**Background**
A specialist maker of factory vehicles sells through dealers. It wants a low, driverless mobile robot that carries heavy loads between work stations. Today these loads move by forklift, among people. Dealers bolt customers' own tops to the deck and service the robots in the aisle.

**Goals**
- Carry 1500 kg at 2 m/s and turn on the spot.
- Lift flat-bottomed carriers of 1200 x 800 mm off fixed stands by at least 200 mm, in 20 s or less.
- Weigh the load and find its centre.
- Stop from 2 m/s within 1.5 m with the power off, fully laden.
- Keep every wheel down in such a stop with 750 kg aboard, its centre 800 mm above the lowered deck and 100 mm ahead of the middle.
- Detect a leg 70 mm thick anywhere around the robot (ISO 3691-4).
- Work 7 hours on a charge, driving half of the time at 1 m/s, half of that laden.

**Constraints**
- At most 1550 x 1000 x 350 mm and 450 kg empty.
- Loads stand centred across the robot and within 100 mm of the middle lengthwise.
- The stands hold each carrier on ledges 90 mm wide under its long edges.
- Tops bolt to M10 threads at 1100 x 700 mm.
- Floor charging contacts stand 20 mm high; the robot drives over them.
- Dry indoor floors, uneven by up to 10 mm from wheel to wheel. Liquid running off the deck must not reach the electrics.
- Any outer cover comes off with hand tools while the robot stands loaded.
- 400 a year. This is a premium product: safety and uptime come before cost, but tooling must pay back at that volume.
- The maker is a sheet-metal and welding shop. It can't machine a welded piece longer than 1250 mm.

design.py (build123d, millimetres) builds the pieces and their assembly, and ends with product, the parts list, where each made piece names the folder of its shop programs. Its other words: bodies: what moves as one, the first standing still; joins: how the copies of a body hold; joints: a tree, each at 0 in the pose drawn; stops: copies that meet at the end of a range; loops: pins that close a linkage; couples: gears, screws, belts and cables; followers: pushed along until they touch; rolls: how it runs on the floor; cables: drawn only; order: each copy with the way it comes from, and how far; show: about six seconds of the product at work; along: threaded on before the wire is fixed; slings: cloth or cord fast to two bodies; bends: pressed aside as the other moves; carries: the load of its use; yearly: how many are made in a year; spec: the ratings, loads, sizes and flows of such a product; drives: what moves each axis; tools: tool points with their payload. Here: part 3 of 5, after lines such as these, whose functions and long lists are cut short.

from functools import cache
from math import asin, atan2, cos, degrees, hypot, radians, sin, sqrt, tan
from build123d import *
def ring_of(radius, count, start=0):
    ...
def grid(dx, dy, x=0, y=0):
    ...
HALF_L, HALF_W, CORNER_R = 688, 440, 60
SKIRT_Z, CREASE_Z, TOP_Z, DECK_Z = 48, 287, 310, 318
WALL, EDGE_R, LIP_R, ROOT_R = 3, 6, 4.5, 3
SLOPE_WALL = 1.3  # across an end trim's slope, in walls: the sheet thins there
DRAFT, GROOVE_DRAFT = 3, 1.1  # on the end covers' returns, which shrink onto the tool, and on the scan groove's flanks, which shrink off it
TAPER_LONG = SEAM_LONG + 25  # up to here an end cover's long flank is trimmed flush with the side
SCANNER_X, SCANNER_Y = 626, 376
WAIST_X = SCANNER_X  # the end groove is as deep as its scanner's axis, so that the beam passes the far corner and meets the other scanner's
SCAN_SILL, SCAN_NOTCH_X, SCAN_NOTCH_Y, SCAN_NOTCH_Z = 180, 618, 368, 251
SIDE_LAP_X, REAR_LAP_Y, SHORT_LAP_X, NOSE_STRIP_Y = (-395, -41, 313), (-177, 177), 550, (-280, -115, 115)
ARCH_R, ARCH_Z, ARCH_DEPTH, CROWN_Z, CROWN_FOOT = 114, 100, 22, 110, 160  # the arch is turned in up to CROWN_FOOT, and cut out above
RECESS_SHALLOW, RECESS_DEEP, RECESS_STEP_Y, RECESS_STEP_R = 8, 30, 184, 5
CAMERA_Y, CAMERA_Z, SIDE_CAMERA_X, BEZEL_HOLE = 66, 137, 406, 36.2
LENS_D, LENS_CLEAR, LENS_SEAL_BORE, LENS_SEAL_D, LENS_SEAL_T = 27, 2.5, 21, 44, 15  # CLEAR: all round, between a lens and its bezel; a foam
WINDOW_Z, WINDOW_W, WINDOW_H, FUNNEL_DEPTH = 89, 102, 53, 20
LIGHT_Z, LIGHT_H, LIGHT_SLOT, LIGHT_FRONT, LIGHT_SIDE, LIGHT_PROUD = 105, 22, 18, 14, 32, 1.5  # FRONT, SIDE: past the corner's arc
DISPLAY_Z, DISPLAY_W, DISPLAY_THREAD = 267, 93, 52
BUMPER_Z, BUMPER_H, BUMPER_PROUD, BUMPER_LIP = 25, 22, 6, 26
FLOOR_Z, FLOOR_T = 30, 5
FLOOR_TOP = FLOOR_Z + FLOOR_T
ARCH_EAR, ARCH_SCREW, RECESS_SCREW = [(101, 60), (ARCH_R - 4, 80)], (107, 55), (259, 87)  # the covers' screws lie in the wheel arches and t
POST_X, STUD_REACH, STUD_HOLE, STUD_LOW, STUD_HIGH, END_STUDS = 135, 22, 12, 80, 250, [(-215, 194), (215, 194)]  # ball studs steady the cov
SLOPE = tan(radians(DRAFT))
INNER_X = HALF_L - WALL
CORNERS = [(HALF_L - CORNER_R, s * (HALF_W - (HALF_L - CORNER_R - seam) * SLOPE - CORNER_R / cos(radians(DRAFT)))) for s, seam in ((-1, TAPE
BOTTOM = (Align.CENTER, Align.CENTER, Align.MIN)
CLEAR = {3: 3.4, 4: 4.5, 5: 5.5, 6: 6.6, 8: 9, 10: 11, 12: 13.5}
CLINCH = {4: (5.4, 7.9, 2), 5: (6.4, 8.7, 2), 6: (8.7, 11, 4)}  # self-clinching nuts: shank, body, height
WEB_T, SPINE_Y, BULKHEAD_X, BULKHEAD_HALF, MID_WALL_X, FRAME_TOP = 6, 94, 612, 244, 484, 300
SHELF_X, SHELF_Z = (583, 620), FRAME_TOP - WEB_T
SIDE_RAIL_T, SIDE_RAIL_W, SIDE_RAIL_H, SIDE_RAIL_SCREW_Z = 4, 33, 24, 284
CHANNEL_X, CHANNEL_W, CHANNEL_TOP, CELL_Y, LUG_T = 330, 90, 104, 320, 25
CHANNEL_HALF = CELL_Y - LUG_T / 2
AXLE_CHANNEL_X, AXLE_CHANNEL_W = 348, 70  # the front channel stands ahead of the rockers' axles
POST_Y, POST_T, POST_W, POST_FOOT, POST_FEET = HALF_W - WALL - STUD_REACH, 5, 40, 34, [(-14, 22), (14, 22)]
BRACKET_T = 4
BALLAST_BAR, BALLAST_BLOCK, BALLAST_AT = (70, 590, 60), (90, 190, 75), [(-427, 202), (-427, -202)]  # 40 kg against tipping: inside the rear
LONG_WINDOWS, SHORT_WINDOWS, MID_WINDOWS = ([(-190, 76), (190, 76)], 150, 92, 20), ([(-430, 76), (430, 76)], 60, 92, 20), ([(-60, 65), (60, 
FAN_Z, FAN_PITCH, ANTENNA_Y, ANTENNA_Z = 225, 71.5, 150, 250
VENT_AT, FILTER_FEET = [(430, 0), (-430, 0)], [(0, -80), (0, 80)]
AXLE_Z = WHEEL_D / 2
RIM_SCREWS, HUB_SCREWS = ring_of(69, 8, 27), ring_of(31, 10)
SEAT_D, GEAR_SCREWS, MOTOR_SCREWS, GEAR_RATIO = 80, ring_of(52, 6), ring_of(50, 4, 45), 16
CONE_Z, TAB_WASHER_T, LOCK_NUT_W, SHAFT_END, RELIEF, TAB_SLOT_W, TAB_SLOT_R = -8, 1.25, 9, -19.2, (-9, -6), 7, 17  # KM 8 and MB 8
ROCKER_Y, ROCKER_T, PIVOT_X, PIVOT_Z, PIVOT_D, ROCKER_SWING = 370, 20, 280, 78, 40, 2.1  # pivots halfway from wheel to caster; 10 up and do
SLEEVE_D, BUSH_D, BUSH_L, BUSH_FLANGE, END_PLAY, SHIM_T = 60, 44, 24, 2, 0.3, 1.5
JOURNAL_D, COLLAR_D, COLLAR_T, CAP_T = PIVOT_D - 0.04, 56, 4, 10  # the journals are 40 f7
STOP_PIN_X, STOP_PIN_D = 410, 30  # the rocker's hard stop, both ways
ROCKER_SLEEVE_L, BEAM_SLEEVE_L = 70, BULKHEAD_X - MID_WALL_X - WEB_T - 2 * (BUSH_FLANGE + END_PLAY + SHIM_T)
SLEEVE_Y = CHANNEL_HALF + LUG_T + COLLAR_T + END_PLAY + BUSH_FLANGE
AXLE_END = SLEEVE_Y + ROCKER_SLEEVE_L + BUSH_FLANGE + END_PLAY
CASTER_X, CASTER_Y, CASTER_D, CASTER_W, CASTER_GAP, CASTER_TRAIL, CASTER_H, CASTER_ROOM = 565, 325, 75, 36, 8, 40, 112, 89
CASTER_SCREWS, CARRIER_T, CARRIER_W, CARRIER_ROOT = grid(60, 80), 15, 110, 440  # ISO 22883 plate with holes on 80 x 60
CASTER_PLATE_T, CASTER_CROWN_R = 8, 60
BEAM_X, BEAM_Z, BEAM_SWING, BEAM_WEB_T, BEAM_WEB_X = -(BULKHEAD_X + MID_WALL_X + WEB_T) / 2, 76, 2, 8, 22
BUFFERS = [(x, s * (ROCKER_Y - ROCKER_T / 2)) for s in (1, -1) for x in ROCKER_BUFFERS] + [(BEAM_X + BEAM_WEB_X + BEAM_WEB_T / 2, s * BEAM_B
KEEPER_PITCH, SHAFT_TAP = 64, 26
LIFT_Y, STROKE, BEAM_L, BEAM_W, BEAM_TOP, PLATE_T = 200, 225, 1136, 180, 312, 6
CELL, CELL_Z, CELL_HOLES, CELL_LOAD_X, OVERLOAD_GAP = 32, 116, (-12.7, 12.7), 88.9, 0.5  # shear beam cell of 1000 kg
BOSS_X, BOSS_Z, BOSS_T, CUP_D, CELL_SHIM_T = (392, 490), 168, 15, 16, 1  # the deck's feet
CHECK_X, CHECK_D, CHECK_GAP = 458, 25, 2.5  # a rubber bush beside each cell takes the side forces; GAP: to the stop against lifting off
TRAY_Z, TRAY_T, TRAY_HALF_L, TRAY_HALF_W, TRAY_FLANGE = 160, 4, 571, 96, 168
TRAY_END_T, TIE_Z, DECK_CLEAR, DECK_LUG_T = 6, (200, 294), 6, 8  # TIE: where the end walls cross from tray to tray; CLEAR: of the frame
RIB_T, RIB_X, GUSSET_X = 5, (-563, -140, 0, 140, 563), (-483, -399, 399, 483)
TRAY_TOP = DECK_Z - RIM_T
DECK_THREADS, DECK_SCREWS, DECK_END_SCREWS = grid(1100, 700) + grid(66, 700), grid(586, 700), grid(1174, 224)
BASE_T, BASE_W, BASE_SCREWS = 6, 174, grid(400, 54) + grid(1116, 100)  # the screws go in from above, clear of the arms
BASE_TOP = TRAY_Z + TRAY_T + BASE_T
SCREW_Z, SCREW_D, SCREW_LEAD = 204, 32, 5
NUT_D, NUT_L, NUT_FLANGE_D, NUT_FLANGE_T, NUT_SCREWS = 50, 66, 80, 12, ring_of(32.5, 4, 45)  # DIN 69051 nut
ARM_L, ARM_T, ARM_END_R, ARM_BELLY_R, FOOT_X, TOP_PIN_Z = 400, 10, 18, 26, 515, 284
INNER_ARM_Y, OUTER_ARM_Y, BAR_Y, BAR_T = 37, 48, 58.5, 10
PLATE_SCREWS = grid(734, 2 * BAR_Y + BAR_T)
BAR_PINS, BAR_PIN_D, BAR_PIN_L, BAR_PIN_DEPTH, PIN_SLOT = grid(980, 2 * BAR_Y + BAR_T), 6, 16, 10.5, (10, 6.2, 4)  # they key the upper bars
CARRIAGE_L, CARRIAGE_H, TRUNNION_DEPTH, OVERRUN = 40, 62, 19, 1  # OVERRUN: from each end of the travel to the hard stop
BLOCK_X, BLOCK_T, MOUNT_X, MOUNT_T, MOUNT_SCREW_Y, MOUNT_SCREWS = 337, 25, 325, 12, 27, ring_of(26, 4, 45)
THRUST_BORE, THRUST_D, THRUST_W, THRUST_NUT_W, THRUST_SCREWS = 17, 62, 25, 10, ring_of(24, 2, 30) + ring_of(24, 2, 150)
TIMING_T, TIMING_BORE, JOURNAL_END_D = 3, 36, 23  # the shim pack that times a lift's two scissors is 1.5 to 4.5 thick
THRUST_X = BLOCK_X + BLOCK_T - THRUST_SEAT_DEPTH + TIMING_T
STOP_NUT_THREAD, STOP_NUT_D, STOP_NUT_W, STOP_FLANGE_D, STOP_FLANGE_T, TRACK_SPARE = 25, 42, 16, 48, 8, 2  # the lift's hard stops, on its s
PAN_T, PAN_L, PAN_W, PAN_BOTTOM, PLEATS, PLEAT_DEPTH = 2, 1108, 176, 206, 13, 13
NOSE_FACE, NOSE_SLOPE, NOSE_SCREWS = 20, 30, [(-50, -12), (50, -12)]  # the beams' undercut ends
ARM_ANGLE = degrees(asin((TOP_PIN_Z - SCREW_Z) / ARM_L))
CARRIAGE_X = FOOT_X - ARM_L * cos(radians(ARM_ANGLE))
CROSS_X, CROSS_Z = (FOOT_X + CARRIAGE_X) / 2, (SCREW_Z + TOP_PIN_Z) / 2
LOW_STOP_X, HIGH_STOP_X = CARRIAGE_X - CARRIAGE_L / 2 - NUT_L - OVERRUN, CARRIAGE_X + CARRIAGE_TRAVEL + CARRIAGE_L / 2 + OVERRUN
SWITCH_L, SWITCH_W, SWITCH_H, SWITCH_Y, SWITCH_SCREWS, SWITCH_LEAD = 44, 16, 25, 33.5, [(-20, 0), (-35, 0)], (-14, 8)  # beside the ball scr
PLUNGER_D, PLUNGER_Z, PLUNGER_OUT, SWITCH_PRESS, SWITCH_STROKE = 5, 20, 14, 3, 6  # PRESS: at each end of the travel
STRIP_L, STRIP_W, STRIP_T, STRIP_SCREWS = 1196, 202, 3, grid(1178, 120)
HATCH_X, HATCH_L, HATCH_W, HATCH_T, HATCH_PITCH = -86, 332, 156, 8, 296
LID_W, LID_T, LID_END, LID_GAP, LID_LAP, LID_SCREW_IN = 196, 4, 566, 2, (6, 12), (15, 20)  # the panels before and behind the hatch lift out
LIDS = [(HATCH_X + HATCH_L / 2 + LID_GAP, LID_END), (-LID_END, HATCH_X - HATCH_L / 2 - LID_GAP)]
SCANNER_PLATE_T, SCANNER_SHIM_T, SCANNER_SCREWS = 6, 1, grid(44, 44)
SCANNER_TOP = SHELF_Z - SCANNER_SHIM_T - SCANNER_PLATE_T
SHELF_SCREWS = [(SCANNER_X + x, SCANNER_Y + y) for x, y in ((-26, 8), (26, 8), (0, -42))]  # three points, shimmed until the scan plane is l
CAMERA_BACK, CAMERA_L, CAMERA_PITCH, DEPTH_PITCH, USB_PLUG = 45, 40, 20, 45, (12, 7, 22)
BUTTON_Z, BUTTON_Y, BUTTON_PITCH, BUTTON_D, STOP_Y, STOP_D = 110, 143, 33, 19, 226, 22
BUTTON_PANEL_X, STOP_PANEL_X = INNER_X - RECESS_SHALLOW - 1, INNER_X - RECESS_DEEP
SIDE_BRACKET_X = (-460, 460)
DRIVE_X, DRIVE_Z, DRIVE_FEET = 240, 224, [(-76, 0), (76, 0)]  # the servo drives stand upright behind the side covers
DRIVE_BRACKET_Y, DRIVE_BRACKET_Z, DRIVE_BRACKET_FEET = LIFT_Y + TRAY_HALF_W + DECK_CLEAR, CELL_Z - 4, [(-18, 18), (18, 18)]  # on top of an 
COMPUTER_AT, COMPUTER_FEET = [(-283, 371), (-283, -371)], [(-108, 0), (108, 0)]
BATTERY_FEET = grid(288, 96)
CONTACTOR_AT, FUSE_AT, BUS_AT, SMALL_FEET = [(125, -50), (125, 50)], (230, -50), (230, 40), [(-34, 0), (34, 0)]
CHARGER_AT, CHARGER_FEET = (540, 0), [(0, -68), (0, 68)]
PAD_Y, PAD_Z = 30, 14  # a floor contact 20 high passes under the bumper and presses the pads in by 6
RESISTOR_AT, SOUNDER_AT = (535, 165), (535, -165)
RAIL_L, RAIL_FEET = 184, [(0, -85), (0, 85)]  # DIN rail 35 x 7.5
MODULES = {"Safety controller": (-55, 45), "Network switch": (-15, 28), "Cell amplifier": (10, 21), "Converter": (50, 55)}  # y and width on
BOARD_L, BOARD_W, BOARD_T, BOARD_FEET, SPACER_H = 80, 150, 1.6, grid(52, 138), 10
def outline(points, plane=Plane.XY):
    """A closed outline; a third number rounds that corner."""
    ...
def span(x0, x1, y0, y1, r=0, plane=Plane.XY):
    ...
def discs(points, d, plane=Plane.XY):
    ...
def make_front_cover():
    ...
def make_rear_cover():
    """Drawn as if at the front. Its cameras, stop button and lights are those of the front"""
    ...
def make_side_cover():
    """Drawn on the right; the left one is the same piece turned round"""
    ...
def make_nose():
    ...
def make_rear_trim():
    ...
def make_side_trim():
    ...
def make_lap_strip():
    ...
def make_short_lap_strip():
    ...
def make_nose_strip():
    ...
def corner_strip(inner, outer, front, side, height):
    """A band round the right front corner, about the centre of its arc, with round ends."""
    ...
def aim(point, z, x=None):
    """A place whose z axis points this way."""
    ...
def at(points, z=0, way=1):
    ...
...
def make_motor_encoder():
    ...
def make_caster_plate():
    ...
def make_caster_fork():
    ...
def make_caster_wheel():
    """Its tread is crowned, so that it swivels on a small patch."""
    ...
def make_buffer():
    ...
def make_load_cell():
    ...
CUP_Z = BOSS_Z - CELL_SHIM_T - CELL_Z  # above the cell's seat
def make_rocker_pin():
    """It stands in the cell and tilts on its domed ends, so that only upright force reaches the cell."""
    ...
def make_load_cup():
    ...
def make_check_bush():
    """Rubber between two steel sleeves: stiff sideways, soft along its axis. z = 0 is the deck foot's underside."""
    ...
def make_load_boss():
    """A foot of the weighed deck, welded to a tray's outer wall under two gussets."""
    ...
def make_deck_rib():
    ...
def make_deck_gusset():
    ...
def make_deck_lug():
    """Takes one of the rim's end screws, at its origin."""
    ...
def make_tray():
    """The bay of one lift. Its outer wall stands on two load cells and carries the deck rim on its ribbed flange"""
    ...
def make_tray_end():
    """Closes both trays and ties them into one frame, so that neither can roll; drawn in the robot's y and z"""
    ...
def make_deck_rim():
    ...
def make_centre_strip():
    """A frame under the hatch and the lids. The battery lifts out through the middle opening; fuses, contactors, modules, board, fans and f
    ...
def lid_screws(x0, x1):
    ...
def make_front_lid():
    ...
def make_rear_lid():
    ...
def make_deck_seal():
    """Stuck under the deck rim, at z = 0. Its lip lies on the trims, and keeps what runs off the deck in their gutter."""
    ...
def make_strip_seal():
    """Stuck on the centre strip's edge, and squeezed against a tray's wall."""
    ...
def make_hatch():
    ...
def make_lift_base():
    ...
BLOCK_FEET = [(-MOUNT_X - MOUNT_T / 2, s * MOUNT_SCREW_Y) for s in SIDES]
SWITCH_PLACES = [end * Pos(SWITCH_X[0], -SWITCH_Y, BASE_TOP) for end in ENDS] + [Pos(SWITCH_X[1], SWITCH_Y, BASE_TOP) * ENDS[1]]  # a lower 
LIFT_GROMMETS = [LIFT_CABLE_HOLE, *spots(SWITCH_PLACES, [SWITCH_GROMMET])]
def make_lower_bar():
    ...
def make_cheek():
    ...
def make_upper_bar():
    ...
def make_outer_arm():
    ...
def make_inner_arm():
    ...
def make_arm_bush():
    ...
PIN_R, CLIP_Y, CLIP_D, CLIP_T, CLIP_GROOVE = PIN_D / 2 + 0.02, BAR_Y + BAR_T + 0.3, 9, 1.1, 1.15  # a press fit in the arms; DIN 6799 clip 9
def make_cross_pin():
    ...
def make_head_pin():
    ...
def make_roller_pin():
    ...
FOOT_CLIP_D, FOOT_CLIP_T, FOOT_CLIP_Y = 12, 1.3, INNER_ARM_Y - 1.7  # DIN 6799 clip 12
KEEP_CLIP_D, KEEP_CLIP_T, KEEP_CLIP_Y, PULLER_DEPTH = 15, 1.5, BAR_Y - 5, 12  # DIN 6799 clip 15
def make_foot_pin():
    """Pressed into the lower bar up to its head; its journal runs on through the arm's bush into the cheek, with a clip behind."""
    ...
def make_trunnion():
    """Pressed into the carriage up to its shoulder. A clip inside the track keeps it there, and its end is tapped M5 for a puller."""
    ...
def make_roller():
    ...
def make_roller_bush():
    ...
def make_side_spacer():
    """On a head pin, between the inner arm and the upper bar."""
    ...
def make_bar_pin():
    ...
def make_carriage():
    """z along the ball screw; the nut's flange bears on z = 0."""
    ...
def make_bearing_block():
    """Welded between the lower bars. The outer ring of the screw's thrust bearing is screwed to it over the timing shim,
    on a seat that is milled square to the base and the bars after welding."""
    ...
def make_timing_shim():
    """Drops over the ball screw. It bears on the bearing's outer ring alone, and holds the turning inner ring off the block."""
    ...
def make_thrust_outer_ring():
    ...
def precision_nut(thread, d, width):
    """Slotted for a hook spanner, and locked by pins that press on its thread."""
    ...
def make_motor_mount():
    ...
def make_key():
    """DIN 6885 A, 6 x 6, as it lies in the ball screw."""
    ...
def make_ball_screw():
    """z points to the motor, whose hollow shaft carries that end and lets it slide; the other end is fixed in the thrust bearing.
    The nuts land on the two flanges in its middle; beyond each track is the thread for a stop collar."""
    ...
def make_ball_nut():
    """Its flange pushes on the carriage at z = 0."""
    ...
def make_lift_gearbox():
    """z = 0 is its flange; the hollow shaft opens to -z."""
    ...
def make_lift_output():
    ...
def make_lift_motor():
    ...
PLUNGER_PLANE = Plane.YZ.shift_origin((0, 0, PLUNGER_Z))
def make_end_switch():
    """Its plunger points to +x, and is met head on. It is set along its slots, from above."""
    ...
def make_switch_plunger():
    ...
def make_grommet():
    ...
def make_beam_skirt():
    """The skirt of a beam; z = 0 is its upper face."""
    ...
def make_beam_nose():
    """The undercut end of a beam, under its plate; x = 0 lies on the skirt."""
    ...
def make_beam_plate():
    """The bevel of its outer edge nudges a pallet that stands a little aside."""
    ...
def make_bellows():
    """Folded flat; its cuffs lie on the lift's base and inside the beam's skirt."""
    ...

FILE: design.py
def make_lens_seal():
    """Stuck behind a bezel. The lens squeezes it by a quarter, so that it stays shut as the cover shifts; it is relieved ahead of the lens."""
    mouth, bore, front, back = LENS_D / 2 + LENS_CLEAR, LENS_SEAL_BORE / 2, CAMERA_L - CAMERA_BACK, -WALL - LENS_SEAL_T
    return turned([(mouth, -WALL), (LENS_SEAL_D / 2, -WALL), (LENS_SEAL_D / 2, back), (LENS_D / 2, back), (bore, back + 3), (bore, front), (mouth, front)])


def usb_plug(place):
    """The hood of a straight USB-C plug, in its socket."""
    with Locations(place):
        Box(*USB_PLUG, align=BOTTOM)


CAMERA_SOCKET, DEPTH_SOCKET = aim((15, 0, 11), (1, 0, 0)), aim((0, 12.5, 10), (0, 1, 0))


def make_camera():
    with BuildPart() as camera:
        extrude(span(-15, 15, -15, 15, 3), 22)
        usb_plug(CAMERA_SOCKET)
        add(turned([(0, 22), (LENS_D / 2, 22), (LENS_D / 2, CAMERA_L - 1), (LENS_D / 2 - 1, CAMERA_L), (11.5, CAMERA_L), (11.5, CAMERA_L - 1.5), (5, CAMERA_L + 0.5, 12), (0, CAMERA_L + 0.5)]))
        drill(at([(s * CAMERA_PITCH / 2, 0) for s in SIDES], 0, -1), 3, 7)
    return camera.part

def make_depth_camera():
    with BuildPart() as camera:
        extrude(span(-45, 45, -12.5, 12.5, 8), 24.5)
        usb_plug(DEPTH_SOCKET)
        drill(at([(-14, 0), (14, 0)], 24.5), 13, 1.5)
        drill(at([(0, 0)], 24.5), 8, 1.5)
        drill(at([(s * DEPTH_PITCH / 2, 0) for s in SIDES], 0, -1), 3, 7)
    return camera.part


def make_scanner_case():
    """Hung from z = 0, upside down."""
    with BuildPart() as case:
        Cylinder(50, SCANNER_TOP - 246, align=(Align.CENTER, Align.CENTER, Align.MAX))
        with Locations(Rot(0, 0, 45)):
            with Locations((26, 0, 0)):
                Box(52, 46, SCANNER_TOP - 246, align=(Align.CENTER, Align.CENTER, Align.MAX))
        chamfer(edges().group_by(Axis.Z)[-1], 4)
        with Locations(aim((-34, -30, -24), (0, -1, 0))):  # M12 plug
            Cylinder(8, 22, align=BOTTOM)
        drill(at(SCANNER_SCREWS), 5, 9)
    return case.part


def make_scanner_head():
    top, waist, bottom = 246 - SCANNER_TOP, 217 - SCANNER_TOP, SCAN_SILL + 1.5 - SCANNER_TOP
    with BuildPart() as head:
        add(turned([(0, top), (50, top), (50, waist), (39, waist), (39, waist - 8), (43, bottom + 6), (43, bottom, 2), (0, bottom)]))
        extrude(Rot(0, 0, 45) * span(0, 52, -23, 23, plane=Plane.XY.offset(waist)), top - waist)
        extrude(span(-17, 17, waist + 5, top - 5, 2, Plane((51 * cos(radians(45)), 51 * sin(radians(45)), 0), x_dir=(-1, 1, 0), z_dir=(1, 1, 0))), 2, mode=Mode.SUBTRACT)
    return head.part


def make_display():
    with BuildPart() as display:
        extrude(span(-DISPLAY_W / 2, DISPLAY_W / 2, -DISPLAY_W / 2, DISPLAY_W / 2, 4), 4)
        chamfer(edges().group_by(Axis.Z)[-1], 1)
        extrude(span(-31, 31, -9, 38, 1, Plane.XY.offset(2.5)), 2, mode=Mode.SUBTRACT)
        keys = [(x, -19) for x in (-27, -16, 16, 27)] + [(-20, -36), (20, -36)] + [(x, y - 30) for x, y in ring_of(8, 4)]
        extrude(discs(keys, 7, Plane.XY.offset(4)), 0.8)
        add(tube(0, DISPLAY_THREAD, -20, 0))
    return display.part


def make_screen():
    with BuildPart() as screen:
        extrude(span(-31, 31, -9, 38, 1, Plane.XY.offset(2.5)), 1)
    return screen.part


def panel_nut(thread, across, height):
    with BuildPart() as nut:
        with BuildSketch():
            RegularPolygon(across / 2, 8 if thread > 30 else 6, major_radius=False)
            Circle(thread / 2, mode=Mode.SUBTRACT)
        extrude(amount=-height)
    return nut.part


def make_button():
    r = BUTTON_D / 2
    return turned([(0, 2.4), (7, 2.4), (7, 1.6), (8.5, 1.6), (8.5, 2.4), (10.5, 2.4), (11.5, 1), (11.5, 0), (r, 0), (r, -18), (7.5, -18), (7.5, -26), (0, -26)])


def make_selector():
    r = BUTTON_D / 2
    with BuildPart() as selector:
        add(turned([(0, 8), (11.5, 8), (13, 6), (13, 0), (r, 0), (r, -18), (7.5, -18), (7.5, -26), (0, -26)]))
        extrude(span(-2.5, 2.5, -10, 10, 2, Plane.XY.offset(8)), 6)
    return selector.part


def make_stop_button():
    r = STOP_D / 2
    return turned([(0, 29), (5, 29), (6, 30), (14, 30), (18, 26, 3), (18, 14), (13, 12), (13, 6), (15, 6), (15, 0), (r, 0), (r, -14), (9, -14), (9, -22), (0, -22)])


def make_charge_socket():
    r = STOP_D / 2
    with BuildPart() as socket:
        add(turned([(0, 12), (10, 12), (10, 24), (13, 24), (13, 0), (r, 0), (r, -14), (9, -14), (9, -22), (0, -22)]))
        extrude(span(-17, 17, -17, 17, 3), 4)
        drill(at(grid(26, 26), 4), 4, 1.5)
    return socket.part


def make_socket_cap():
    with BuildPart() as cap:
        add(turned([(0, 30), (15, 30), (17, 28), (17, 18), (13, 18), (13, 24), (0, 24)]))
        extrude(span(-5, 5, -27, -14, 3, Plane.XY.offset(25)), 3)
    return cap.part


def make_led_strip():
    return corner_strip(CORNER_R - WALL - 2, CORNER_R - 1.5, LIGHT_FRONT - 4, LIGHT_SIDE - 4, 10)


# ---------------------------------------------------------------- Electrics: bought units
PLUG_H = 8


def unit(length, width, height, feet, plugs, fins=0):
    """A case with screw ears, and with keyed plugs on its top."""
    with BuildPart() as case:
        extrude(span(-length / 2, length / 2, -width / 2, width / 2, 3), height)
        for x, y in feet:
            extrude(span(x - 9, x + 7, y - 9, y + 9, 2) if x > 0 else span(x - 7, x + 9, y - 9, y + 9, 2), 3)
            drill(at([(x, y)], 3), CLEAR[5], 4)
        for x, y in plugs:
            extrude(outline([(x - 5, y - 5), (x + 5, y - 5), (x + 5, y + 3), (x + 3, y + 5), (x - 5, y + 5)], Plane.XY.offset(height)), PLUG_H)
        for k in range(fins):
            z = height * (k + 1) / (fins + 1)
            for s in SIDES:
                extrude(span(-length / 2 + 8, length / 2 - 8, s * (width / 2 - 4), s * width / 2, plane=Plane.XY.offset(z - 2)), 4, mode=Mode.SUBTRACT)
    return case.part


# name: length, width, height, screw ears, plugs, cooling fins
UNITS = {"Battery": (272, 134, 205, BATTERY_FEET, [(116, -50), (116, 50), (86, -30), (86, 30), (56, -10), (56, 10), (-114, 50), (26, 0)], 0),
         "Servo drive": (136, 100, 27, DRIVE_FEET, [(x, y) for x in (-50, -15, 15, 50) for y in (-35, 35)], 2),
         "Computer": (200, 60, 130, COMPUTER_FEET, [(x, y) for x in (-75, -45, -15, 15, 45, 75) for y in (-15, 15)], 10),
         "Contactor": (52, 52, 58, SMALL_FEET, [(-15, 0), (15, 0), (0, 20)], 0),
         "Main fuse": (52, 32, 36, SMALL_FEET, [(-15, 0), (15, 0)], 0),
         "Busbar block": (52, 84, 40, SMALL_FEET, [(x, y) for x in (-15, 15) for y in (-30, -10, 10, 30)], 0),
         "Braking resistor": (52, 100, 30, SMALL_FEET, [(0, -35)], 2),
         "Sounder": (52, 52, 32, SMALL_FEET, [(0, 15)], 0)}
MODULE_L, MODULE_H, RAIL_H = 100, 80, 7.5


def make_battery():
    with BuildPart() as battery:
        add(unit(*UNITS["Battery"]))
        top = UNITS["Battery"][2]
        extrude(bent([(55, top), (55, top + 38), (-55, top + 38), (-55, top)], 8, Plane.YZ), 8, both=True)  # handle
    return battery.part


def module_plugs(name):
    columns = (-41, -27, -13, 13, 27, 41)
    if name == "Safety controller":  # its middle row takes the lifts' lower end switches
        return [(x, y) for x in (*columns, 0) for y in (-14, 14)] + [(x, 0) for x in (-41, -13, 13, 41)]
    return [(x, y) for x in columns for y in ((-10, 10) if MODULES[name][1] > 40 else (0,))]


def make_module(name):
    """Its foot hooks under the lips of the DIN rail."""
    width = MODULES[name][1]
    with BuildPart() as module:
        add(Pos(0, 0, RAIL_H) * unit(MODULE_L, width, MODULE_H, [], module_plugs(name)))
        for s in SIDES:
            extrude(outline([(s * 17.5, RAIL_H), (s * 17.5, RAIL_H - 1), (s * 15, RAIL_H - 1), (s * 15, RAIL_H - 3), (s * 23, RAIL_H - 3), (s * 23, RAIL_H)], Plane.XZ), width / 2 - 3, both=True)
    return module.part


def make_din_rail():
    half = [(13.5, 0), (13.5, RAIL_H - 1), (17.5, RAIL_H - 1), (17.5, RAIL_H), (12.5, RAIL_H), (12.5, 1)]
    with BuildPart() as rail:
        extrude(outline(half + [(-x, z) for x, z in half[::-1]], Plane.XZ), RAIL_L / 2, both=True)
        drill(at(RAIL_FEET), CLEAR[5])
    return rail.part


def make_charge_block():
    with BuildPart() as block:
        extrude(span(-35, 35, -55, 55, 4, Plane.XY.offset(-7)), 32)
        extrude(span(-14, 14, -78, 78, 3), 3)
        drill(at(CHARGER_FEET, 3), CLEAR[5], 4)
        extrude(discs([(0, s * PAD_Y) for s in SIDES], 12, Plane.XY.offset(25)), PLUG_H)
        for s in SIDES:
            extrude(span(-30.2, 30.2, s * PAD_Y - 18.2, s * PAD_Y + 18.2, plane=Plane.XY.offset(-7)), BUMPER_Z - PAD_Z + 8, mode=Mode.SUBTRACT)
    return block.part


def make_charge_pad():
    """A sprung shoe, ramped both ways; pressed right in, it lies level with the bumper."""
    right = [(16, PAD_Z, 10), (30, BUMPER_Z - 2), (30, FLOOR_TOP + 1)]
    with BuildPart() as pad:
        extrude(outline(right + [(-p[0], *p[1:]) for p in right[::-1]], Plane.XZ), 18, both=True)
    return pad.part


def make_air_filter():
    """A pleated mat in its frame, over the floor's air slots."""
    with BuildPart() as cassette:
        extrude(span(-44, 44, -70, 70, 3), 12)
        extrude(span(-39, 39, -65, 65, 2, Plane.XY.offset(10)), 2, mode=Mode.SUBTRACT)
        extrude(span(-10, 10, -88, 88, 3), 3)
        drill(at(FILTER_FEET, 3), CLEAR[5], 4)
    return cassette.part


def make_fan():
    with BuildPart() as fan:
        extrude(span(-40, 40, -40, 40, 4), 25)
        add(tube(32, 76, 2, 25), mode=Mode.SUBTRACT)
        for k in range(4):
            extrude(Rot(0, 0, 90 * k) * (span(3, 40, 3, 40) & (discs([(0, 0)], 76) - discs([(0, 0)], 32))), 2, mode=Mode.SUBTRACT)
        drill(at(grid(FAN_PITCH, FAN_PITCH)), CLEAR[4])
    return fan.part


def make_fan_guard():
    with BuildPart() as guard:
        for d in (24, 40, 56, 72):
            add(tube(d - 2, d + 2, 0, 1.5))
        for angle in (45, -45):
            extrude(Rot(0, 0, angle) * span(-50, 50, -1.5, 1.5), 1.5)
        extrude(discs(grid(FAN_PITCH, FAN_PITCH), 8), 1.5)
        drill(at(grid(FAN_PITCH, FAN_PITCH)), CLEAR[4])
    return guard.part


def make_antenna():
    return turned([(0, -4), (4, -4), (4, 0), (20, 0), (20, 10, 4), (0, 10)])


def make_light_board():
    with BuildPart() as board:
        extrude(span(-BOARD_L / 2, BOARD_L / 2, -BOARD_W / 2, BOARD_W / 2), BOARD_T)
        drill(at(BOARD_FEET), 3.2)
    return board.part


def make_spacer():
    with BuildPart() as spacer:
        with BuildSketch():
            RegularPolygon(2.75, 6, major_radius=False)
        extrude(amount=SPACER_H)
        add(tube(0, 3, -5, 0))
        drill(at([(0, 0)], SPACER_H), 3, 7)
    return spacer.part


# ---------------------------------------------------------------- Standard parts
def with_socket(profile, top, key):
    with BuildPart() as screw:
        add(turned(profile))
        with BuildSketch(Plane.XY.offset(top)):
            RegularPolygon(key / 2, 6, major_radius=False)
        extrude(amount=-0.55 * key, mode=Mode.SUBTRACT)
    return screw.part


def tip(d, length):
    return [(0, -length), (d / 2 - 0.1 * d, -length), (d / 2, 0.1 * d - length)]


@cache
def cap_screw(d, length):
    head, key = {3: (5.5, 2.5), 4: (7, 3), 5: (8.5, 4), 6: (10, 5), 8: (13, 6), 10: (16, 8)}[d]
    return with_socket([*tip(d, length), (d / 2, 0), (head / 2, 0), (head / 2, 0.9 * d), (head / 2 - 0.1 * d, d), (0, d)], d, key)


@cache
def button_screw(d, length):
    head, key = {4: (7.6, 2.5), 5: (9.5, 3), 6: (10.5, 4), 8: (14, 5)}[d]
    return with_socket([*tip(d, length), (d / 2, 0), (head / 2, 0), (head / 2, 0.08 * d), (0.38 * head, 0.4 * d, 0.2 * d), (0.22 * head, 0.55 * d), (0, 0.55 * d)], 0.55 * d, key)


@cache
def sunk_screw(d, length):
    return with_socket([*tip(d, length), (d / 2, -0.62 * d), (1.12 * d, 0), (0, 0)], 0, {4: 2.5, 5: 3, 6: 4, 8: 5, 12: 8}[d])


def hex_bolt(d, length):
    with BuildPart() as bolt:
        add(turned([*tip(d, length), (d / 2, 0), (0, 0)]))
        with BuildSketch():
            RegularPolygon(0.75 * d, 6, major_radius=False)
        extrude(amount=0.625 * d)
    return bolt.part


def make_caster_nut():
    """ISO 7040, M8"""
    with BuildPart() as nut:
        with BuildSketch():
            RegularPolygon(6.5, 6, major_radius=False)
        extrude(amount=6.8)
        add(turned([(0, 6.8), (6.1, 6.8), (5.2, 9.2), (0, 9.2)]))
        Hole(4)
    return nut.part


def e_clip(groove, d, t):
    gap = 0.42 * groove
    with BuildPart() as clip:
        add(tube(groove, d, 0, t))
        extrude(outline([(0, -gap), (gap, -gap), (0.55 * d, -d / 3), (0.55 * d, d / 3), (gap, gap), (0, gap)]), t, mode=Mode.SUBTRACT)
    return clip.part


def clinch_nut(d):
    shank, body, height = CLINCH[d]
    return turned([(d / 2, -0.9), (shank / 2, -0.9), (shank / 2, 0), (body / 2, 0), (body / 2, height), (d / 2, height)])


def make_o_ring():
    with BuildPart() as ring:
        Torus(36, 1)
    return ring.part


# ---------------------------------------------------------------- Places
DRIVES = [aim((0, s * ROCKER_Y, AXLE_Z), (0, s, 0)) for s in SIDES]
CASTERS = [Pos(t * CASTER_X, s * CASTER_Y, 0) for t in (1, -1) for s in SIDES]
SWIVEL_ANGLES = [degrees(atan2(c.position.Y, c.position.X)) - 90 for c in CASTERS]
FORKS = [c * Rot(0, 0, a) for c, a in zip(CASTERS, SWIVEL_ANGLES)]
LIFTS = [e * Pos(0, LIFT_Y, 0) for e in ENDS]
SCISSORS = [lift * e for lift in LIFTS for e in ENDS]
SCREW_AXES = [lift * aim((0, 0, SCREW_Z), (-1, 0, 0), (0, -1, 0)) for lift in LIFTS]
SWITCHES = [lift * place for lift in LIFTS for place in SWITCH_PLACES]
PRESSED = (SWITCH_PRESS, SWITCH_PRESS, 0)  # a lift's three plungers, with its beam down
PLUNGERS = [switch * PLUNGER_PLANE.location * Pos(0, 0, -press) for switch, press in zip(SWITCHES, 2 * PRESSED)]
STANDS = [Pos(0, s * CELL_Y) * e for e in ENDS for s in SIDES]  # front left, front right, rear left, rear right
CELLS = [stand * Pos(CHANNEL_X, 0, CELL_Z) for stand in STANDS]
CUPS = [cell * Pos(CELL_LOAD_X, 0) for cell in CELLS]
CHECKS = [stand * Pos(CHECK_X, 0, BOSS_Z) for stand in STANDS]
THRUSTS = [lift * aim((THRUST_X, 0, SCREW_Z), (1, 0, 0)) for lift in LIFTS]
NOSES = [scissor * Pos(PAN_L / 2, 0, BEAM_TOP - PLATE_T) for scissor in SCISSORS]
CHARGE_PADS = [Pos(CHARGER_AT[0], s * PAD_Y) for s in SIDES]
SOCKETS = ([e * aim((x, -POST_Y, z), (0, 1, 0)) for e in ENDS for xs, z in (((POST_X, -POST_X), STUD_HIGH), (SIDE_BRACKET_X, STUD_LOW)) for x in xs]
           + [e * aim((BULKHEAD_X + WEB_T, y, z), (-1, 0, 0)) for e in ENDS for y, z in END_STUDS])
END_STUD_REACH = WAIST_X - WALL - BULKHEAD_X - WEB_T
STUDS = [socket * Pos(0, 0, -STUD_REACH if k < 8 else -END_STUD_REACH) for k, socket in enumerate(SOCKETS)]
END_KNEE_Z, SIDE_KNEE_Z = CREASE_Z - SLOPE_WALL * WALL, CREASE_Z - sqrt(2) * WALL  # where a trim's underside meets the cover
LAPS = ([e * Pos(x, WALL - HALF_W, SIDE_KNEE_Z) for e in ENDS for x in SIDE_LAP_X] + [ENDS[1] * Pos(INNER_X, y, END_KNEE_Z) * Rot(0, 0, 90) for y in REAR_LAP_Y])
SHORT_LAPS = [e * Pos(SHORT_LAP_X, WALL - HALF_W + (SHORT_LAP_X - TAPER_LONG) * SLOPE, END_KNEE_Z - 0.1) * Rot(0, 0, DRAFT) for e in ENDS]
NOSE_STRIPS = [Pos(INNER_X, y) * Rot(0, 0, 90) for y in NOSE_STRIP_Y]
LID_SCREWS = [screw for lid in LIDS for screw in lid_screws(*lid)]
DRIVE_BRACKETS = [Pos(DRIVE_X, s * DRIVE_BRACKET_Y, DRIVE_BRACKET_Z) * e for s, e in zip(SIDES, ENDS)]
# the wheel drives, left and right, on their brackets; then the lift drives, on their trays
SERVO_DRIVES = [aim((x, s * y, DRIVE_Z), (0, s, 0)) for x, y in ((DRIVE_X, DRIVE_BRACKET_Y + BRACKET_T), (-DRIVE_X, LIFT_Y + TRAY_HALF_W)) for s in SIDES]
COVER_SCREWS = ([e * aim((s * ARCH_SCREW[0], ARCH_DEPTH - HALF_W, ARCH_SCREW[1]), (0, -1, 0)) for e in ENDS for s in SIDES]
                + [e * aim((HALF_L - RECESS_DEEP, s * RECESS_SCREW[0], RECESS_SCREW[1]), (1, 0, 0)) for e, s in RECESSES])
CAMERAS = [e * aim((HALF_L, s * CAMERA_Y, CAMERA_Z), (1, 0, 0), (0, -s, 0)) for e in ENDS for s in SIDES] + [e * aim((SIDE_CAMERA_X, -HALF_W, CAMERA_Z), (0, -1, 0)) for e in ENDS]
WINDOWS = [e * aim((HALF_L, 0, WINDOW_Z), (1, 0, 0)) for e in ENDS]
LIGHTS = [e * Pos(*corner, LIGHT_Z) * Rot(turn, 0, 0) for e in ENDS for corner, turn in zip(CORNERS, (0, 180))]
SCANNERS = [e * Pos(SCANNER_X, SCANNER_Y, SCANNER_TOP) for e in ENDS]
BUTTONS = [e * aim((BUTTON_PANEL_X, s * (BUTTON_Y + k * BUTTON_PITCH / 2), BUTTON_Z), (1, 0, 0)) for e, s in RECESSES for k in (-1, 1)]
STOPS = [e * aim((STOP_PANEL_X, s * STOP_Y, BUTTON_Z), (1, 0, 0)) for e, s in RECESSES]
FANS = [e * aim((MID_WALL_X, 0, FAN_Z), (-1, 0, 0)) for e in ENDS]
RAIL, BOARD = Pos(AXLE_CHANNEL_X, 0, CHANNEL_TOP), Pos(-CHANNEL_X, 0, CHANNEL_TOP + SPACER_H)
BEHIND_PANEL = Pos(0, 0, -BRACKET_T)


def upright(y, x=0, z=0):
    """For a flat piece that is drawn in x and z, and stands from this y to lesser y."""
    return Pos(x, y, z) * Rot(90, 0, 0)


def across(x, z=FLOOR_TOP):
    """For a flat piece that is drawn in y and z, and stands from this x to greater x."""
    return aim((x, 0, z), (1, 0, 0))


def outer_face(y, t, s):
    return y + t if s > 0 else -y


def arm_place(y, s, outer):
    """An outer arm rises inward from its fixed foot, an inner one outward from the carriage."""
    return upright(outer_face(y, ARM_T, s), FOOT_X if outer else CARRIAGE_X, SCREW_Z) * Rot(0, 0, 180 - ARM_ANGLE if outer else ARM_ANGLE)


def lateral(x, z, y=0, s=1):
    return aim((x, s * y, z), (0, s, 0))


SPINES = [upright(outer_face(SPINE_Y, WEB_T, s), 0, FLOOR_TOP) for s in SIDES]
MID_WALLS = [e * across(MID_WALL_X) for e in ENDS]
ROLLER_AT = [(CARRIAGE_X, SCREW_Z), (CARRIAGE_X, TOP_PIN_Z), (FOOT_X, TOP_PIN_Z)]
BEARINGS = [Pos(0, 0, CONE_Z), Pos(0, 0, 35) * Rot(180, 0, 0)]
AXLES = [lateral(PIVOT_X, PIVOT_Z, CHANNEL_HALF, s) for s in SIDES]
CAPS = [axle * end for axle in AXLES for end in (Rot(180, 0, 0), Pos(0, 0, AXLE_END - CHANNEL_HALF))]
BEAM_PIN = across(-BULKHEAD_X - WEB_T, BEAM_Z)
KEEPER = aim((-BULKHEAD_X - WEB_T, 0, BEAM_Z), (-1, 0, 0))


def copies_of(piece, places):
    return [place * piece for place in places]


def within(places, inner):
    return [a * b for a in places for b in inner]


if __name__ == "__main__":
    assembly = Compound(children=[
        Pos(0, 0, FLOOR_Z) * make_floor_plate(),  # Floor plate-1
        Pos(AXLE_CHANNEL_X, 0, FLOOR_TOP) * make_axle_channel(),  # Axle channel-1
        Pos(-CHANNEL_X, 0, FLOOR_TOP) * make_cross_channel(),  # Cross channel-1
        Pos(-CHANNEL_X, 0, FLOOR_TOP) * make_ballast_bar(),  # Ballast bar-1
        *copies_of(make_ballast_block(), standing(BALLAST_AT)),  # Ballast block
        *copies_of(make_axle_lug(), within(STANDS[:2], [upright(LUG_T / 2)])),  # Axle lug
        *copies_of(make_cell_pad(), within(STANDS[2:], [upright(LUG_T / 2)])),  # Cell pad
        *copies_of(make_stop_pin(), [lateral(STOP_PIN_X, PIVOT_Z, CHANNEL_HALF - 6, s) for s in SIDES]),  # Stop pin
        *copies_of(make_spine(), SPINES),  # Spine
        *copies_of(make_mid_wall(), MID_WALLS),  # Mid wall
        *copies_of(make_bulkhead(), within(ENDS, [across(BULKHEAD_X)])),  # Bulkhead
        *copies_of(make_shelf(), within(ENDS, [Pos(0, 0, SHELF_Z)])),  # Shelf
        *copies_of(make_side_rail(), ENDS),  # Side rail
        *copies_of(make_post(), POSTS),  # Post
        *copies_of(make_wheel_guard(), ENDS),  # Wheel guard
        *copies_of(button_screw(5, 10), at(spots(POSTS, POST_FEET), FLOOR_Z, -1)),  # Post screw
        *copies_of(button_screw(5, 10), within(POSTS, [aim((0, 0, SIDE_RAIL_SCREW_Z - FLOOR_TOP), (0, -1, 0))])),  # Side rail screw
        *copies_of(edge_guard(*LONG_WINDOWS[1:]), within(SPINES, at(LONG_WINDOWS[0]))),  # Long edge guard
        *copies_of(edge_guard(*SHORT_WINDOWS[1:]), within(SPINES, at(SHORT_WINDOWS[0]))),  # Short edge guard
        *copies_of(edge_guard(*MID_WINDOWS[1:]), within(MID_WALLS, at(MID_WINDOWS[0]))),  # Small edge guard
        *copies_of(make_buffer(), standing(BUFFERS)),  # Buffer
        *copies_of(button_screw(6, 12), at(BUFFERS, FLOOR_Z, -1)),  # Buffer screw
        *copies_of(make_axle(), AXLES),  # Axle
        *copies_of(make_axle_cap(), CAPS),  # Axle cap
        BEAM_PIN * make_beam_pin(),  # Beam pin-1
        KEEPER * make_keeper(),  # Keeper-1
        *copies_of(sunk_screw(12, 30), within([*CAPS, KEEPER], [Pos(0, 0, CAP_T)])),  # Axle screw
        *copies_of(button_screw(6, 16), within([KEEPER], at([(s * KEEPER_PITCH / 2, 0) for s in SIDES], CAP_T))),  # Keeper screw
        *copies_of(tube(PIVOT_D, 50, 0, SHIM_T), [across(-BULKHEAD_X, BEAM_Z), across(-MID_WALL_X - WEB_T - SHIM_T, BEAM_Z)]),  # Beam shim
        *copies_of(make_rocker_plate(), [upright(outer_face(ROCKER_Y - ROCKER_T, ROCKER_T, s)) for s in SIDES]),  # Rocker plate
        *copies_of(make_rocker_sleeve(), [lateral(PIVOT_X, PIVOT_Z, SLEEVE_Y, s) for s in SIDES]),  # Rocker sleeve
        CASTERS[0] * Pos(0, 0, CASTER_H) * make_caster_carrier(),  # Caster carrier-1
        CASTERS[1] * Pos(0, 0, CASTER_H) * make_right_caster_carrier(),  # Right caster carrier-1
        Pos(BEAM_X, 0, CASTER_H) * make_beam_top(),  # Beam top-1
        *copies_of(make_beam_web(), [across(BEAM_X + x, 0) for x in (BEAM_WEB_X, -BEAM_WEB_X - BEAM_WEB_T)]),  # Beam web
        across(BEAM_X - BEAM_SLEEVE_L / 2, BEAM_Z) * make_beam_sleeve(),  # Beam sleeve-1
        *copies_of(make_pivot_bush(), [aim((PIVOT_X, s * (SLEEVE_Y + (k > 0) * ROCKER_SLEEVE_L), PIVOT_Z), (0, s * k, 0)) for s in SIDES for k in SIDES]
                   + [aim((BEAM_X + k * BEAM_SLEEVE_L / 2, 0, BEAM_Z), (k, 0, 0)) for k in SIDES]),  # Pivot bush
        *copies_of(make_caster_plate(), CASTERS),  # Caster plate
        *copies_of(make_caster_fork(), FORKS),  # Caster fork
        *copies_of(make_caster_wheel(), within(FORKS, [lateral(-CASTER_TRAIL, CASTER_D / 2, (CASTER_W + CASTER_GAP) / 2, s) for s in SIDES])),  # Caster wheel
        *copies_of(sunk_screw(8, 35), within(CASTERS, at(CASTER_SCREWS, CASTER_H + CARRIER_T))),  # Caster screw
        *copies_of(make_caster_nut(), within(CASTERS, at(CASTER_SCREWS, CASTER_H - CASTER_PLATE_T, -1))),  # Caster nut
        *copies_of(make_bearing_housing(), DRIVES),  # Bearing housing
        *copies_of(make_bearing_cup(), within(DRIVES, BEARINGS)),  # Bearing cup
        *copies_of(make_bearing_cone(), within(DRIVES, BEARINGS)),  # Bearing cone
        *copies_of(tube(40.1, 50, CONE_Z + 19, 16), DRIVES),  # Bearing shim
        *copies_of(make_lip_seal(), DRIVES),  # Lip seal
        *copies_of(make_wheel_shaft(), DRIVES),  # Wheel shaft
        *copies_of(make_tab_washer(), DRIVES),  # Tab washer
        *copies_of(make_lock_nut(), DRIVES),  # Lock nut
        *copies_of(cap_screw(8, 40), within(DRIVES, at(GEAR_SCREWS, 10))),  # Gear screw
        *copies_of(make_gear_case(), DRIVES),  # Gear case
        *copies_of(make_gear_carrier(), DRIVES),  # Gear carrier
        *copies_of(make_gear_sun(), DRIVES),  # Gear sun
        *copies_of(make_o_ring(), within(DRIVES, [Pos(0, 0, -119.2)])),  # Motor seal
        *copies_of(make_motor_stator(), DRIVES),  # Motor stator
        *copies_of(make_motor_rotor(), DRIVES),  # Motor rotor
        *copies_of(make_motor_brake(), DRIVES),  # Motor brake
        *copies_of(make_motor_encoder(), DRIVES),  # Motor encoder
        *copies_of(cap_screw(6, 20), within(DRIVES, at(MOTOR_SCREWS, -130, -1))),  # Motor screw
        *copies_of(make_hub(), DRIVES),  # Hub
        *copies_of(cap_screw(6, 16), within(DRIVES, at(HUB_SCREWS, 61.5))),  # Hub screw
        *copies_of(make_hub_plug(), DRIVES),  # Hub plug
        *copies_of(make_wheel_rim(), DRIVES),  # Wheel rim

        *copies_of(make_tread(), DRIVES),  # Tread
        *copies_of(cap_screw(6, 16), within(DRIVES, at(RIM_SCREWS, 62.5))),  # Wheel screw
        *copies_of(make_load_cell(), CELLS),  # Load cell
        *copies_of(hex_bolt(12, 50), within(CELLS, at([(x, 0) for x in CELL_HOLES], CELL))),  # Cell bolt
        *copies_of(make_rocker_pin(), CUPS),  # Rocker pin
        *copies_of(make_load_cup(), CUPS),  # Load cup
        *copies_of(tube(CUP_D, 22, CUP_Z, CUP_Z + CELL_SHIM_T), CUPS),  # Cell shim
        *copies_of(make_check_bush(), CHECKS),  # Check bush
        *copies_of(tube(10.5, 30, 0, 2.5), within(CHECKS, [Pos(0, 0, BOSS_T + CHECK_GAP)])),  # Check washer
        *copies_of(cap_screw(10, 40), within(CHECKS, [Pos(0, 0, BOSS_T + CHECK_GAP + 2.5)])),  # Check screw
        *copies_of(make_load_boss(), within(STANDS, [Pos(0, 0, BOSS_Z)])),  # Load boss
        *copies_of(make_tray(), within(LIFTS, [Pos(0, 0, TRAY_Z)])),  # Tray
        *copies_of(make_tray_end(), within(ENDS, [across(TRAY_HALF_L, 0)])),  # Tray end
        *copies_of(make_deck_rib(), within(ENDS, [across(x - RIB_T / 2, 0) for x in RIB_X])),  # Deck rib
        *copies_of(make_deck_gusset(), within(ENDS, [across(x - RIB_T / 2, 0) for x in GUSSET_X])),  # Deck gusset
        *copies_of(make_deck_lug(), within(ENDS, [Pos(x, y, TRAY_TOP - DECK_LUG_T) for x, y in DECK_END_SCREWS[2:]])),  # Deck lug
        *copies_of(make_lift_base(), within(LIFTS, [Pos(0, 0, BASE_TOP - BASE_T)])),  # Lift base
        *copies_of(sunk_screw(6, 12), within(LIFTS, at(BASE_SCREWS, BASE_TOP))),  # Base screw
        *copies_of(make_lower_bar(), within(LIFTS, [upright(outer_face(BAR_Y, BAR_T, s), 0, SCREW_Z) for s in SIDES])),  # Lower bar
        *copies_of(make_cheek(), within(SCISSORS, [upright(outer_face(INNER_ARM_Y, BAR_T, s), FOOT_X, SCREW_Z) for s in SIDES])),  # Cheek
        *copies_of(make_foot_pin(), within(SCISSORS, [lateral(FOOT_X, SCREW_Z, 0, s) for s in SIDES])),  # Foot pin
        *copies_of(e_clip(FOOT_CLIP_D, 23, FOOT_CLIP_T), within(SCISSORS, [lateral(FOOT_X, SCREW_Z, FOOT_CLIP_Y, s) * Rot(0, 0, 90 * s) for s in SIDES])),  # Foot clip
        *copies_of(make_outer_arm(), within(SCISSORS, [arm_place(OUTER_ARM_Y, s, True) for s in SIDES])),  # Outer arm
        *copies_of(make_inner_arm(), within(SCISSORS, [arm_place(INNER_ARM_Y, s, False) for s in SIDES])),  # Inner arm
        *copies_of(make_arm_bush(), within(SCISSORS, [lateral(x, z, y, s) for x, z, y in ((FOOT_X, SCREW_Z, OUTER_ARM_Y), (CARRIAGE_X, SCREW_Z, INNER_ARM_Y), (CROSS_X, CROSS_Z, INNER_ARM_Y)) for s in SIDES])),  # Arm bush
        *copies_of(make_cross_pin(), within(SCISSORS, [lateral(CROSS_X, CROSS_Z)])),  # Cross pin
        *copies_of(make_head_pin(), within(SCISSORS, [lateral(FOOT_X, TOP_PIN_Z)])),  # Head pin
        *copies_of(make_side_spacer(), within(SCISSORS, [lateral(FOOT_X, TOP_PIN_Z, INNER_ARM_Y + ARM_T, s) for s in SIDES])),  # Side spacer
        *copies_of(make_roller_pin(), within(SCISSORS, [lateral(CARRIAGE_X, TOP_PIN_Z)])),  # Roller pin
        *copies_of(make_trunnion(), within(SCISSORS, [lateral(CARRIAGE_X, SCREW_Z, 0, s) for s in SIDES])),  # Trunnion
        *copies_of(e_clip(KEEP_CLIP_D, 29, KEEP_CLIP_T), within(SCISSORS, [lateral(CARRIAGE_X, SCREW_Z, KEEP_CLIP_Y, s) * Rot(0, 0, 90 * s) for s in SIDES])),  # Trunnion clip
        *copies_of(make_roller(), within(SCISSORS, [lateral(x, z, BAR_Y, s) for x, z in ROLLER_AT for s in SIDES])),  # Roller
        *copies_of(make_roller_bush(), within(SCISSORS, [lateral(x, z, BAR_Y, s) for x, z in ROLLER_AT for s in SIDES])),  # Roller bush
        *copies_of(e_clip(CLIP_D, 18.5, CLIP_T), within(SCISSORS, [lateral(x, z, CLIP_Y, s) * Rot(0, 0, 90 * s) for x, z in ROLLER_AT for s in SIDES])),  # Clip
        *copies_of(make_carriage(), within(SCISSORS, [across(CARRIAGE_X - CARRIAGE_L / 2, SCREW_Z)])),  # Carriage
        *copies_of(make_ball_nut(), within(SCISSORS, [across(CARRIAGE_X - CARRIAGE_L / 2, SCREW_Z)])),  # Ball nut
        *copies_of(cap_screw(8, 25), within(SCISSORS, within([across(CARRIAGE_X - CARRIAGE_L / 2, SCREW_Z)], at(NUT_SCREWS, -NUT_FLANGE_T, -1)))),  # Nut screw
        *copies_of(make_ball_screw(), SCREW_AXES),  # Ball screw
        *copies_of(precision_nut(STOP_NUT_THREAD, STOP_NUT_D, STOP_NUT_W), within(SCISSORS, [across(HIGH_STOP_X, SCREW_Z)])),  # Stop collar
        *copies_of(make_bearing_block(), within(LIFTS, [across(BLOCK_X, SCREW_Z)])),  # Bearing block
        *copies_of(make_timing_shim(), within(THRUSTS, [Pos(0, 0, -TIMING_T)])),  # Timing shim
        *copies_of(tube(THRUST_BORE, 30, 0, THRUST_W), THRUSTS),  # Screw bearing inner ring
        *copies_of(make_thrust_outer_ring(), THRUSTS),  # Screw bearing outer ring
        *copies_of(precision_nut(THRUST_BORE, 28, THRUST_NUT_W), within(THRUSTS, [Pos(0, 0, THRUST_W)])),  # Thrust nut
        *copies_of(cap_screw(6, 40), within(THRUSTS, at(THRUST_SCREWS, THRUST_W))),  # Thrust screw
        *copies_of(make_key(), SCREW_AXES),  # Key
        *copies_of(make_motor_mount(), within(SCREW_AXES, [Pos(0, 0, MOUNT_X)])),  # Motor mount
        *copies_of(make_lift_gearbox(), within(SCREW_AXES, [Pos(0, 0, MOUNT_X + MOUNT_T)])),  # Lift gearbox
        *copies_of(make_lift_motor(), within(SCREW_AXES, [Pos(0, 0, MOUNT_X + MOUNT_T)])),  # Lift motor
        *copies_of(make_lift_output(), within(SCREW_AXES, [Pos(0, 0, MOUNT_X + MOUNT_T)])),  # Lift output
        *copies_of(cap_screw(5, 20), within(SCREW_AXES, at(MOUNT_SCREWS, MOUNT_X, -1))),  # Mount screw
        *copies_of(sunk_screw(6, 16), within(LIFTS, at(BLOCK_FEET, BASE_TOP - BASE_T, -1))),  # Block screw
        *copies_of(make_end_switch(), SWITCHES),  # End switch
        *copies_of(make_switch_plunger(), PLUNGERS),  # Switch plunger
        *copies_of(cap_screw(4, 30), within(SWITCHES, at(SWITCH_SCREWS, SWITCH_H))),  # Switch screw
        *copies_of(make_grommet(), within(LIFTS, at(LIFT_GROMMETS, TRAY_Z))),  # Grommet
        *copies_of(make_upper_bar(), within(LIFTS, [upright(outer_face(BAR_Y, BAR_T, s), 0, TOP_PIN_Z) for s in SIDES])),  # Upper bar
        *copies_of(make_bar_pin(), within(LIFTS, at(BAR_PINS, BEAM_TOP - PLATE_T - PAN_T - BAR_PIN_DEPTH))),  # Bar pin
        *copies_of(make_bellows(), within(LIFTS, [Pos(0, 0, BASE_TOP)])),  # Bellows
        *copies_of(make_beam_skirt(), within(LIFTS, [Pos(0, 0, BEAM_TOP - PLATE_T)])),  # Beam skirt
        *copies_of(make_beam_nose(), NOSES),  # Beam nose
        *copies_of(button_screw(4, 10), within(NOSES, [aim((-PAN_T, y, z), (-1, 0, 0)) for y, z in NOSE_SCREWS])),  # Nose screw
        *copies_of(make_beam_plate(), within(LIFTS, [Pos(0, 0, BEAM_TOP - PLATE_T)])),  # Beam plate
        *copies_of(sunk_screw(5, 16), within(LIFTS, at(PLATE_SCREWS, BEAM_TOP))),  # Plate screw
        Pos(0, 0, TRAY_TOP) * make_deck_rim(),  # Deck rim-1
        Pos(0, 0, TRAY_TOP) * make_deck_seal(),  # Deck seal-1
        *copies_of(sunk_screw(6, 20), at(DECK_SCREWS + DECK_END_SCREWS, DECK_Z)),  # Deck screw
        *copies_of(clinch_nut(6), within(ENDS, at([(x, y) for x, y in DECK_SCREWS if y > 0], TRAY_TOP - TRAY_T, -1))),  # Deck nut
        Pos(0, 0, FRAME_TOP) * make_centre_strip(),  # Centre strip-1
        *copies_of(make_strip_seal(), within(ENDS, [Pos(0, 0, FRAME_TOP)])),  # Strip seal
        *copies_of(clinch_nut(4), at(LID_SCREWS, FRAME_TOP, -1)),  # Lid nut
        Pos(0, 0, FRAME_TOP + STRIP_T) * make_front_lid(),  # Front lid-1
        Pos(0, 0, FRAME_TOP + STRIP_T) * make_rear_lid(),  # Rear lid-1
        *copies_of(sunk_screw(4, 10), at(LID_SCREWS, FRAME_TOP + STRIP_T + LID_T)),  # Lid screw
        *copies_of(button_screw(5, 8), at(STRIP_SCREWS, FRAME_TOP + STRIP_T)),  # Strip screw
        *copies_of(clinch_nut(5), at([(HATCH_X + s * HATCH_PITCH / 2, 0) for s in SIDES], FRAME_TOP, -1)),  # Hatch nut
        Pos(HATCH_X, 0, FRAME_TOP + STRIP_T) * make_hatch(),  # Hatch-1
        *copies_of(sunk_screw(5, 16), at([(HATCH_X + s * HATCH_PITCH / 2, 0) for s in SIDES], FRAME_TOP + STRIP_T + HATCH_T)),  # Hatch screw
        Pos(HATCH_X, 0, FLOOR_TOP) * make_battery(),  # Battery-1
        *copies_of(make_drive_bracket(), DRIVE_BRACKETS),  # Drive bracket
        *copies_of(button_screw(5, 12), within(DRIVE_BRACKETS, at(DRIVE_BRACKET_FEET, BRACKET_T))),  # Drive bracket screw
        *copies_of(unit(*UNITS["Servo drive"]), SERVO_DRIVES),  # Servo drive
        *copies_of(cap_screw(5, 8), within(SERVO_DRIVES, at(DRIVE_FEET, 3))),  # Drive screw
        *copies_of(unit(*UNITS["Computer"]), standing(COMPUTER_AT)),  # Computer
        *copies_of(unit(*UNITS["Contactor"]), standing(CONTACTOR_AT)),  # Contactor
        Pos(*FUSE_AT, FLOOR_TOP) * unit(*UNITS["Main fuse"]),  # Main fuse-1
        Pos(*BUS_AT, FLOOR_TOP) * unit(*UNITS["Busbar block"]),  # Busbar block-1
        Pos(*RESISTOR_AT, FLOOR_TOP) * unit(*UNITS["Braking resistor"]),  # Braking resistor-1
        Pos(*SOUNDER_AT, FLOOR_TOP) * unit(*UNITS["Sounder"]),  # Sounder-1
        Pos(*CHARGER_AT, FLOOR_TOP) * make_charge_block(),  # Charge block-1
        *copies_of(make_charge_pad(), CHARGE_PADS),  # Charge pad
        *copies_of(make_air_filter(), standing(VENT_AT)),  # Air filter
        *copies_of(cap_screw(5, 8), at(UNIT_FEET, FLOOR_TOP + 3)),  # Unit screw
        RAIL * make_din_rail(),  # DIN rail-1
        *copies_of(button_screw(5, 8), within([RAIL], at(RAIL_FEET, 1))),  # Rail screw
        RAIL * Pos(0, MODULES["Safety controller"][0]) * make_module("Safety controller"),  # Safety controller-1
        RAIL * Pos(0, MODULES["Network switch"][0]) * make_module("Network switch"),  # Network switch-1
        RAIL * Pos(0, MODULES["Cell amplifier"][0]) * make_module("Cell amplifier"),  # Cell amplifier-1
        RAIL * Pos(0, MODULES["Converter"][0]) * make_module("Converter"),  # Converter-1
        *copies_of(make_spacer(), within([BOARD], at(BOARD_FEET, -SPACER_H))),  # Spacer
        BOARD * make_light_board(),  # Light board-1
        *copies_of(cap_screw(3, 6), within([BOARD], at(BOARD_FEET, BOARD_T))),  # Board screw
        *copies_of(make_fan(), FANS),  # Fan
        *copies_of(make_fan_guard(), within(FANS, [Pos(0, 0, 25)])),  # Fan guard
        *copies_of(cap_screw(4, 35), within(FANS, at(grid(FAN_PITCH, FAN_PITCH), 26.5))),  # Fan screw
        *copies_of(make_antenna(), within(ENDS, [aim((BULKHEAD_X + WEB_T, -ANTENNA_Y, ANTENNA_Z), (1, 0, 0))])),  # Antenna
        *copies_of(make_scanner_plate(), within(ENDS, [Pos(0, 0, SCANNER_TOP)])),  # Scanner plate
        *copies_of(make_scanner_case(), SCANNERS),  # Scanner case
        *copies_of(make_scanner_head(), SCANNERS),  # Scanner head
        *copies_of(sunk_screw(5, 12), within(SCANNERS, at(SCANNER_SCREWS, SCANNER_PLATE_T))),  # Scanner screw
        *copies_of(tube(5.1, 10, -SCANNER_SHIM_T, 0), within(ENDS, at(SHELF_SCREWS, SHELF_Z))),  # Scanner shim
        *copies_of(sunk_screw(5, 12), within(ENDS, at(SHELF_SCREWS, FRAME_TOP))),  # Shelf screw
        *copies_of(make_camera_bracket(), CAMERA_BRACKETS),  # Camera bracket
        *copies_of(make_side_camera_bracket(), SIDE_CAMERA_BRACKETS),  # Side camera bracket
        *copies_of(make_camera(), within(CAMERAS, [Pos(0, 0, -CAMERA_BACK)])),  # Camera
        *copies_of(make_depth_camera(), within(WINDOWS, [Pos(0, 0, -CAMERA_BACK)])),  # Depth camera
        *copies_of(cap_screw(3, 8), within(CAMERAS, at([(s * CAMERA_PITCH / 2, 0) for s in SIDES], -CAMERA_BACK - BRACKET_T, -1))),  # Camera screw
        *copies_of(cap_screw(3, 8), within(WINDOWS, at([(s * DEPTH_PITCH / 2, 0) for s in SIDES], -CAMERA_BACK - BRACKET_T, -1))),  # Depth camera screw
        *copies_of(make_button_panel(), BUTTON_PANELS),  # Button panel
        *copies_of(make_stop_panel(), STOP_PANELS[::2]),  # Stop panel
        STOP_PANELS[1] * make_socket_panel(),  # Socket panel-1
        *copies_of(button_screw(4, 10), at(BRACKET_FEET, FLOOR_Z, -1)),  # Bracket screw
        *copies_of(make_button(), BUTTONS[:3] + BUTTONS[4:]),  # Button
        BUTTONS[3] * make_selector(),  # Selector-1
        *copies_of(panel_nut(BUTTON_D, 23, 3), within(BUTTONS, [BEHIND_PANEL])),  # Button nut
        *copies_of(make_stop_button(), STOPS[::2]),  # Stop button
        STOPS[1] * make_charge_socket(),  # Charge socket-1
        STOPS[1] * make_socket_cap(),  # Socket cap-1
        *copies_of(panel_nut(STOP_D, 27, 4), within(STOPS, [BEHIND_PANEL])),  # Stop nut
        Location() * make_front_cover(),  # Front cover-1
        ENDS[1] * make_rear_cover(),  # Rear cover-1
        *copies_of(make_side_cover(), ENDS),  # Side cover
        Location() * make_nose(),  # Nose-1
        ENDS[1] * make_rear_trim(),  # Rear trim-1
        *copies_of(make_side_trim(), ENDS),  # Side trim
        *copies_of(make_lap_strip(), LAPS),  # Lap strip
        *copies_of(make_short_lap_strip(), SHORT_LAPS),  # Short lap strip
        *copies_of(make_nose_strip(), NOSE_STRIPS),  # Nose strip
        *copies_of(make_cover_bracket(), COVER_BRACKETS),  # Cover bracket
        *copies_of(button_screw(4, 8), COVER_SCREWS),  # Cover screw
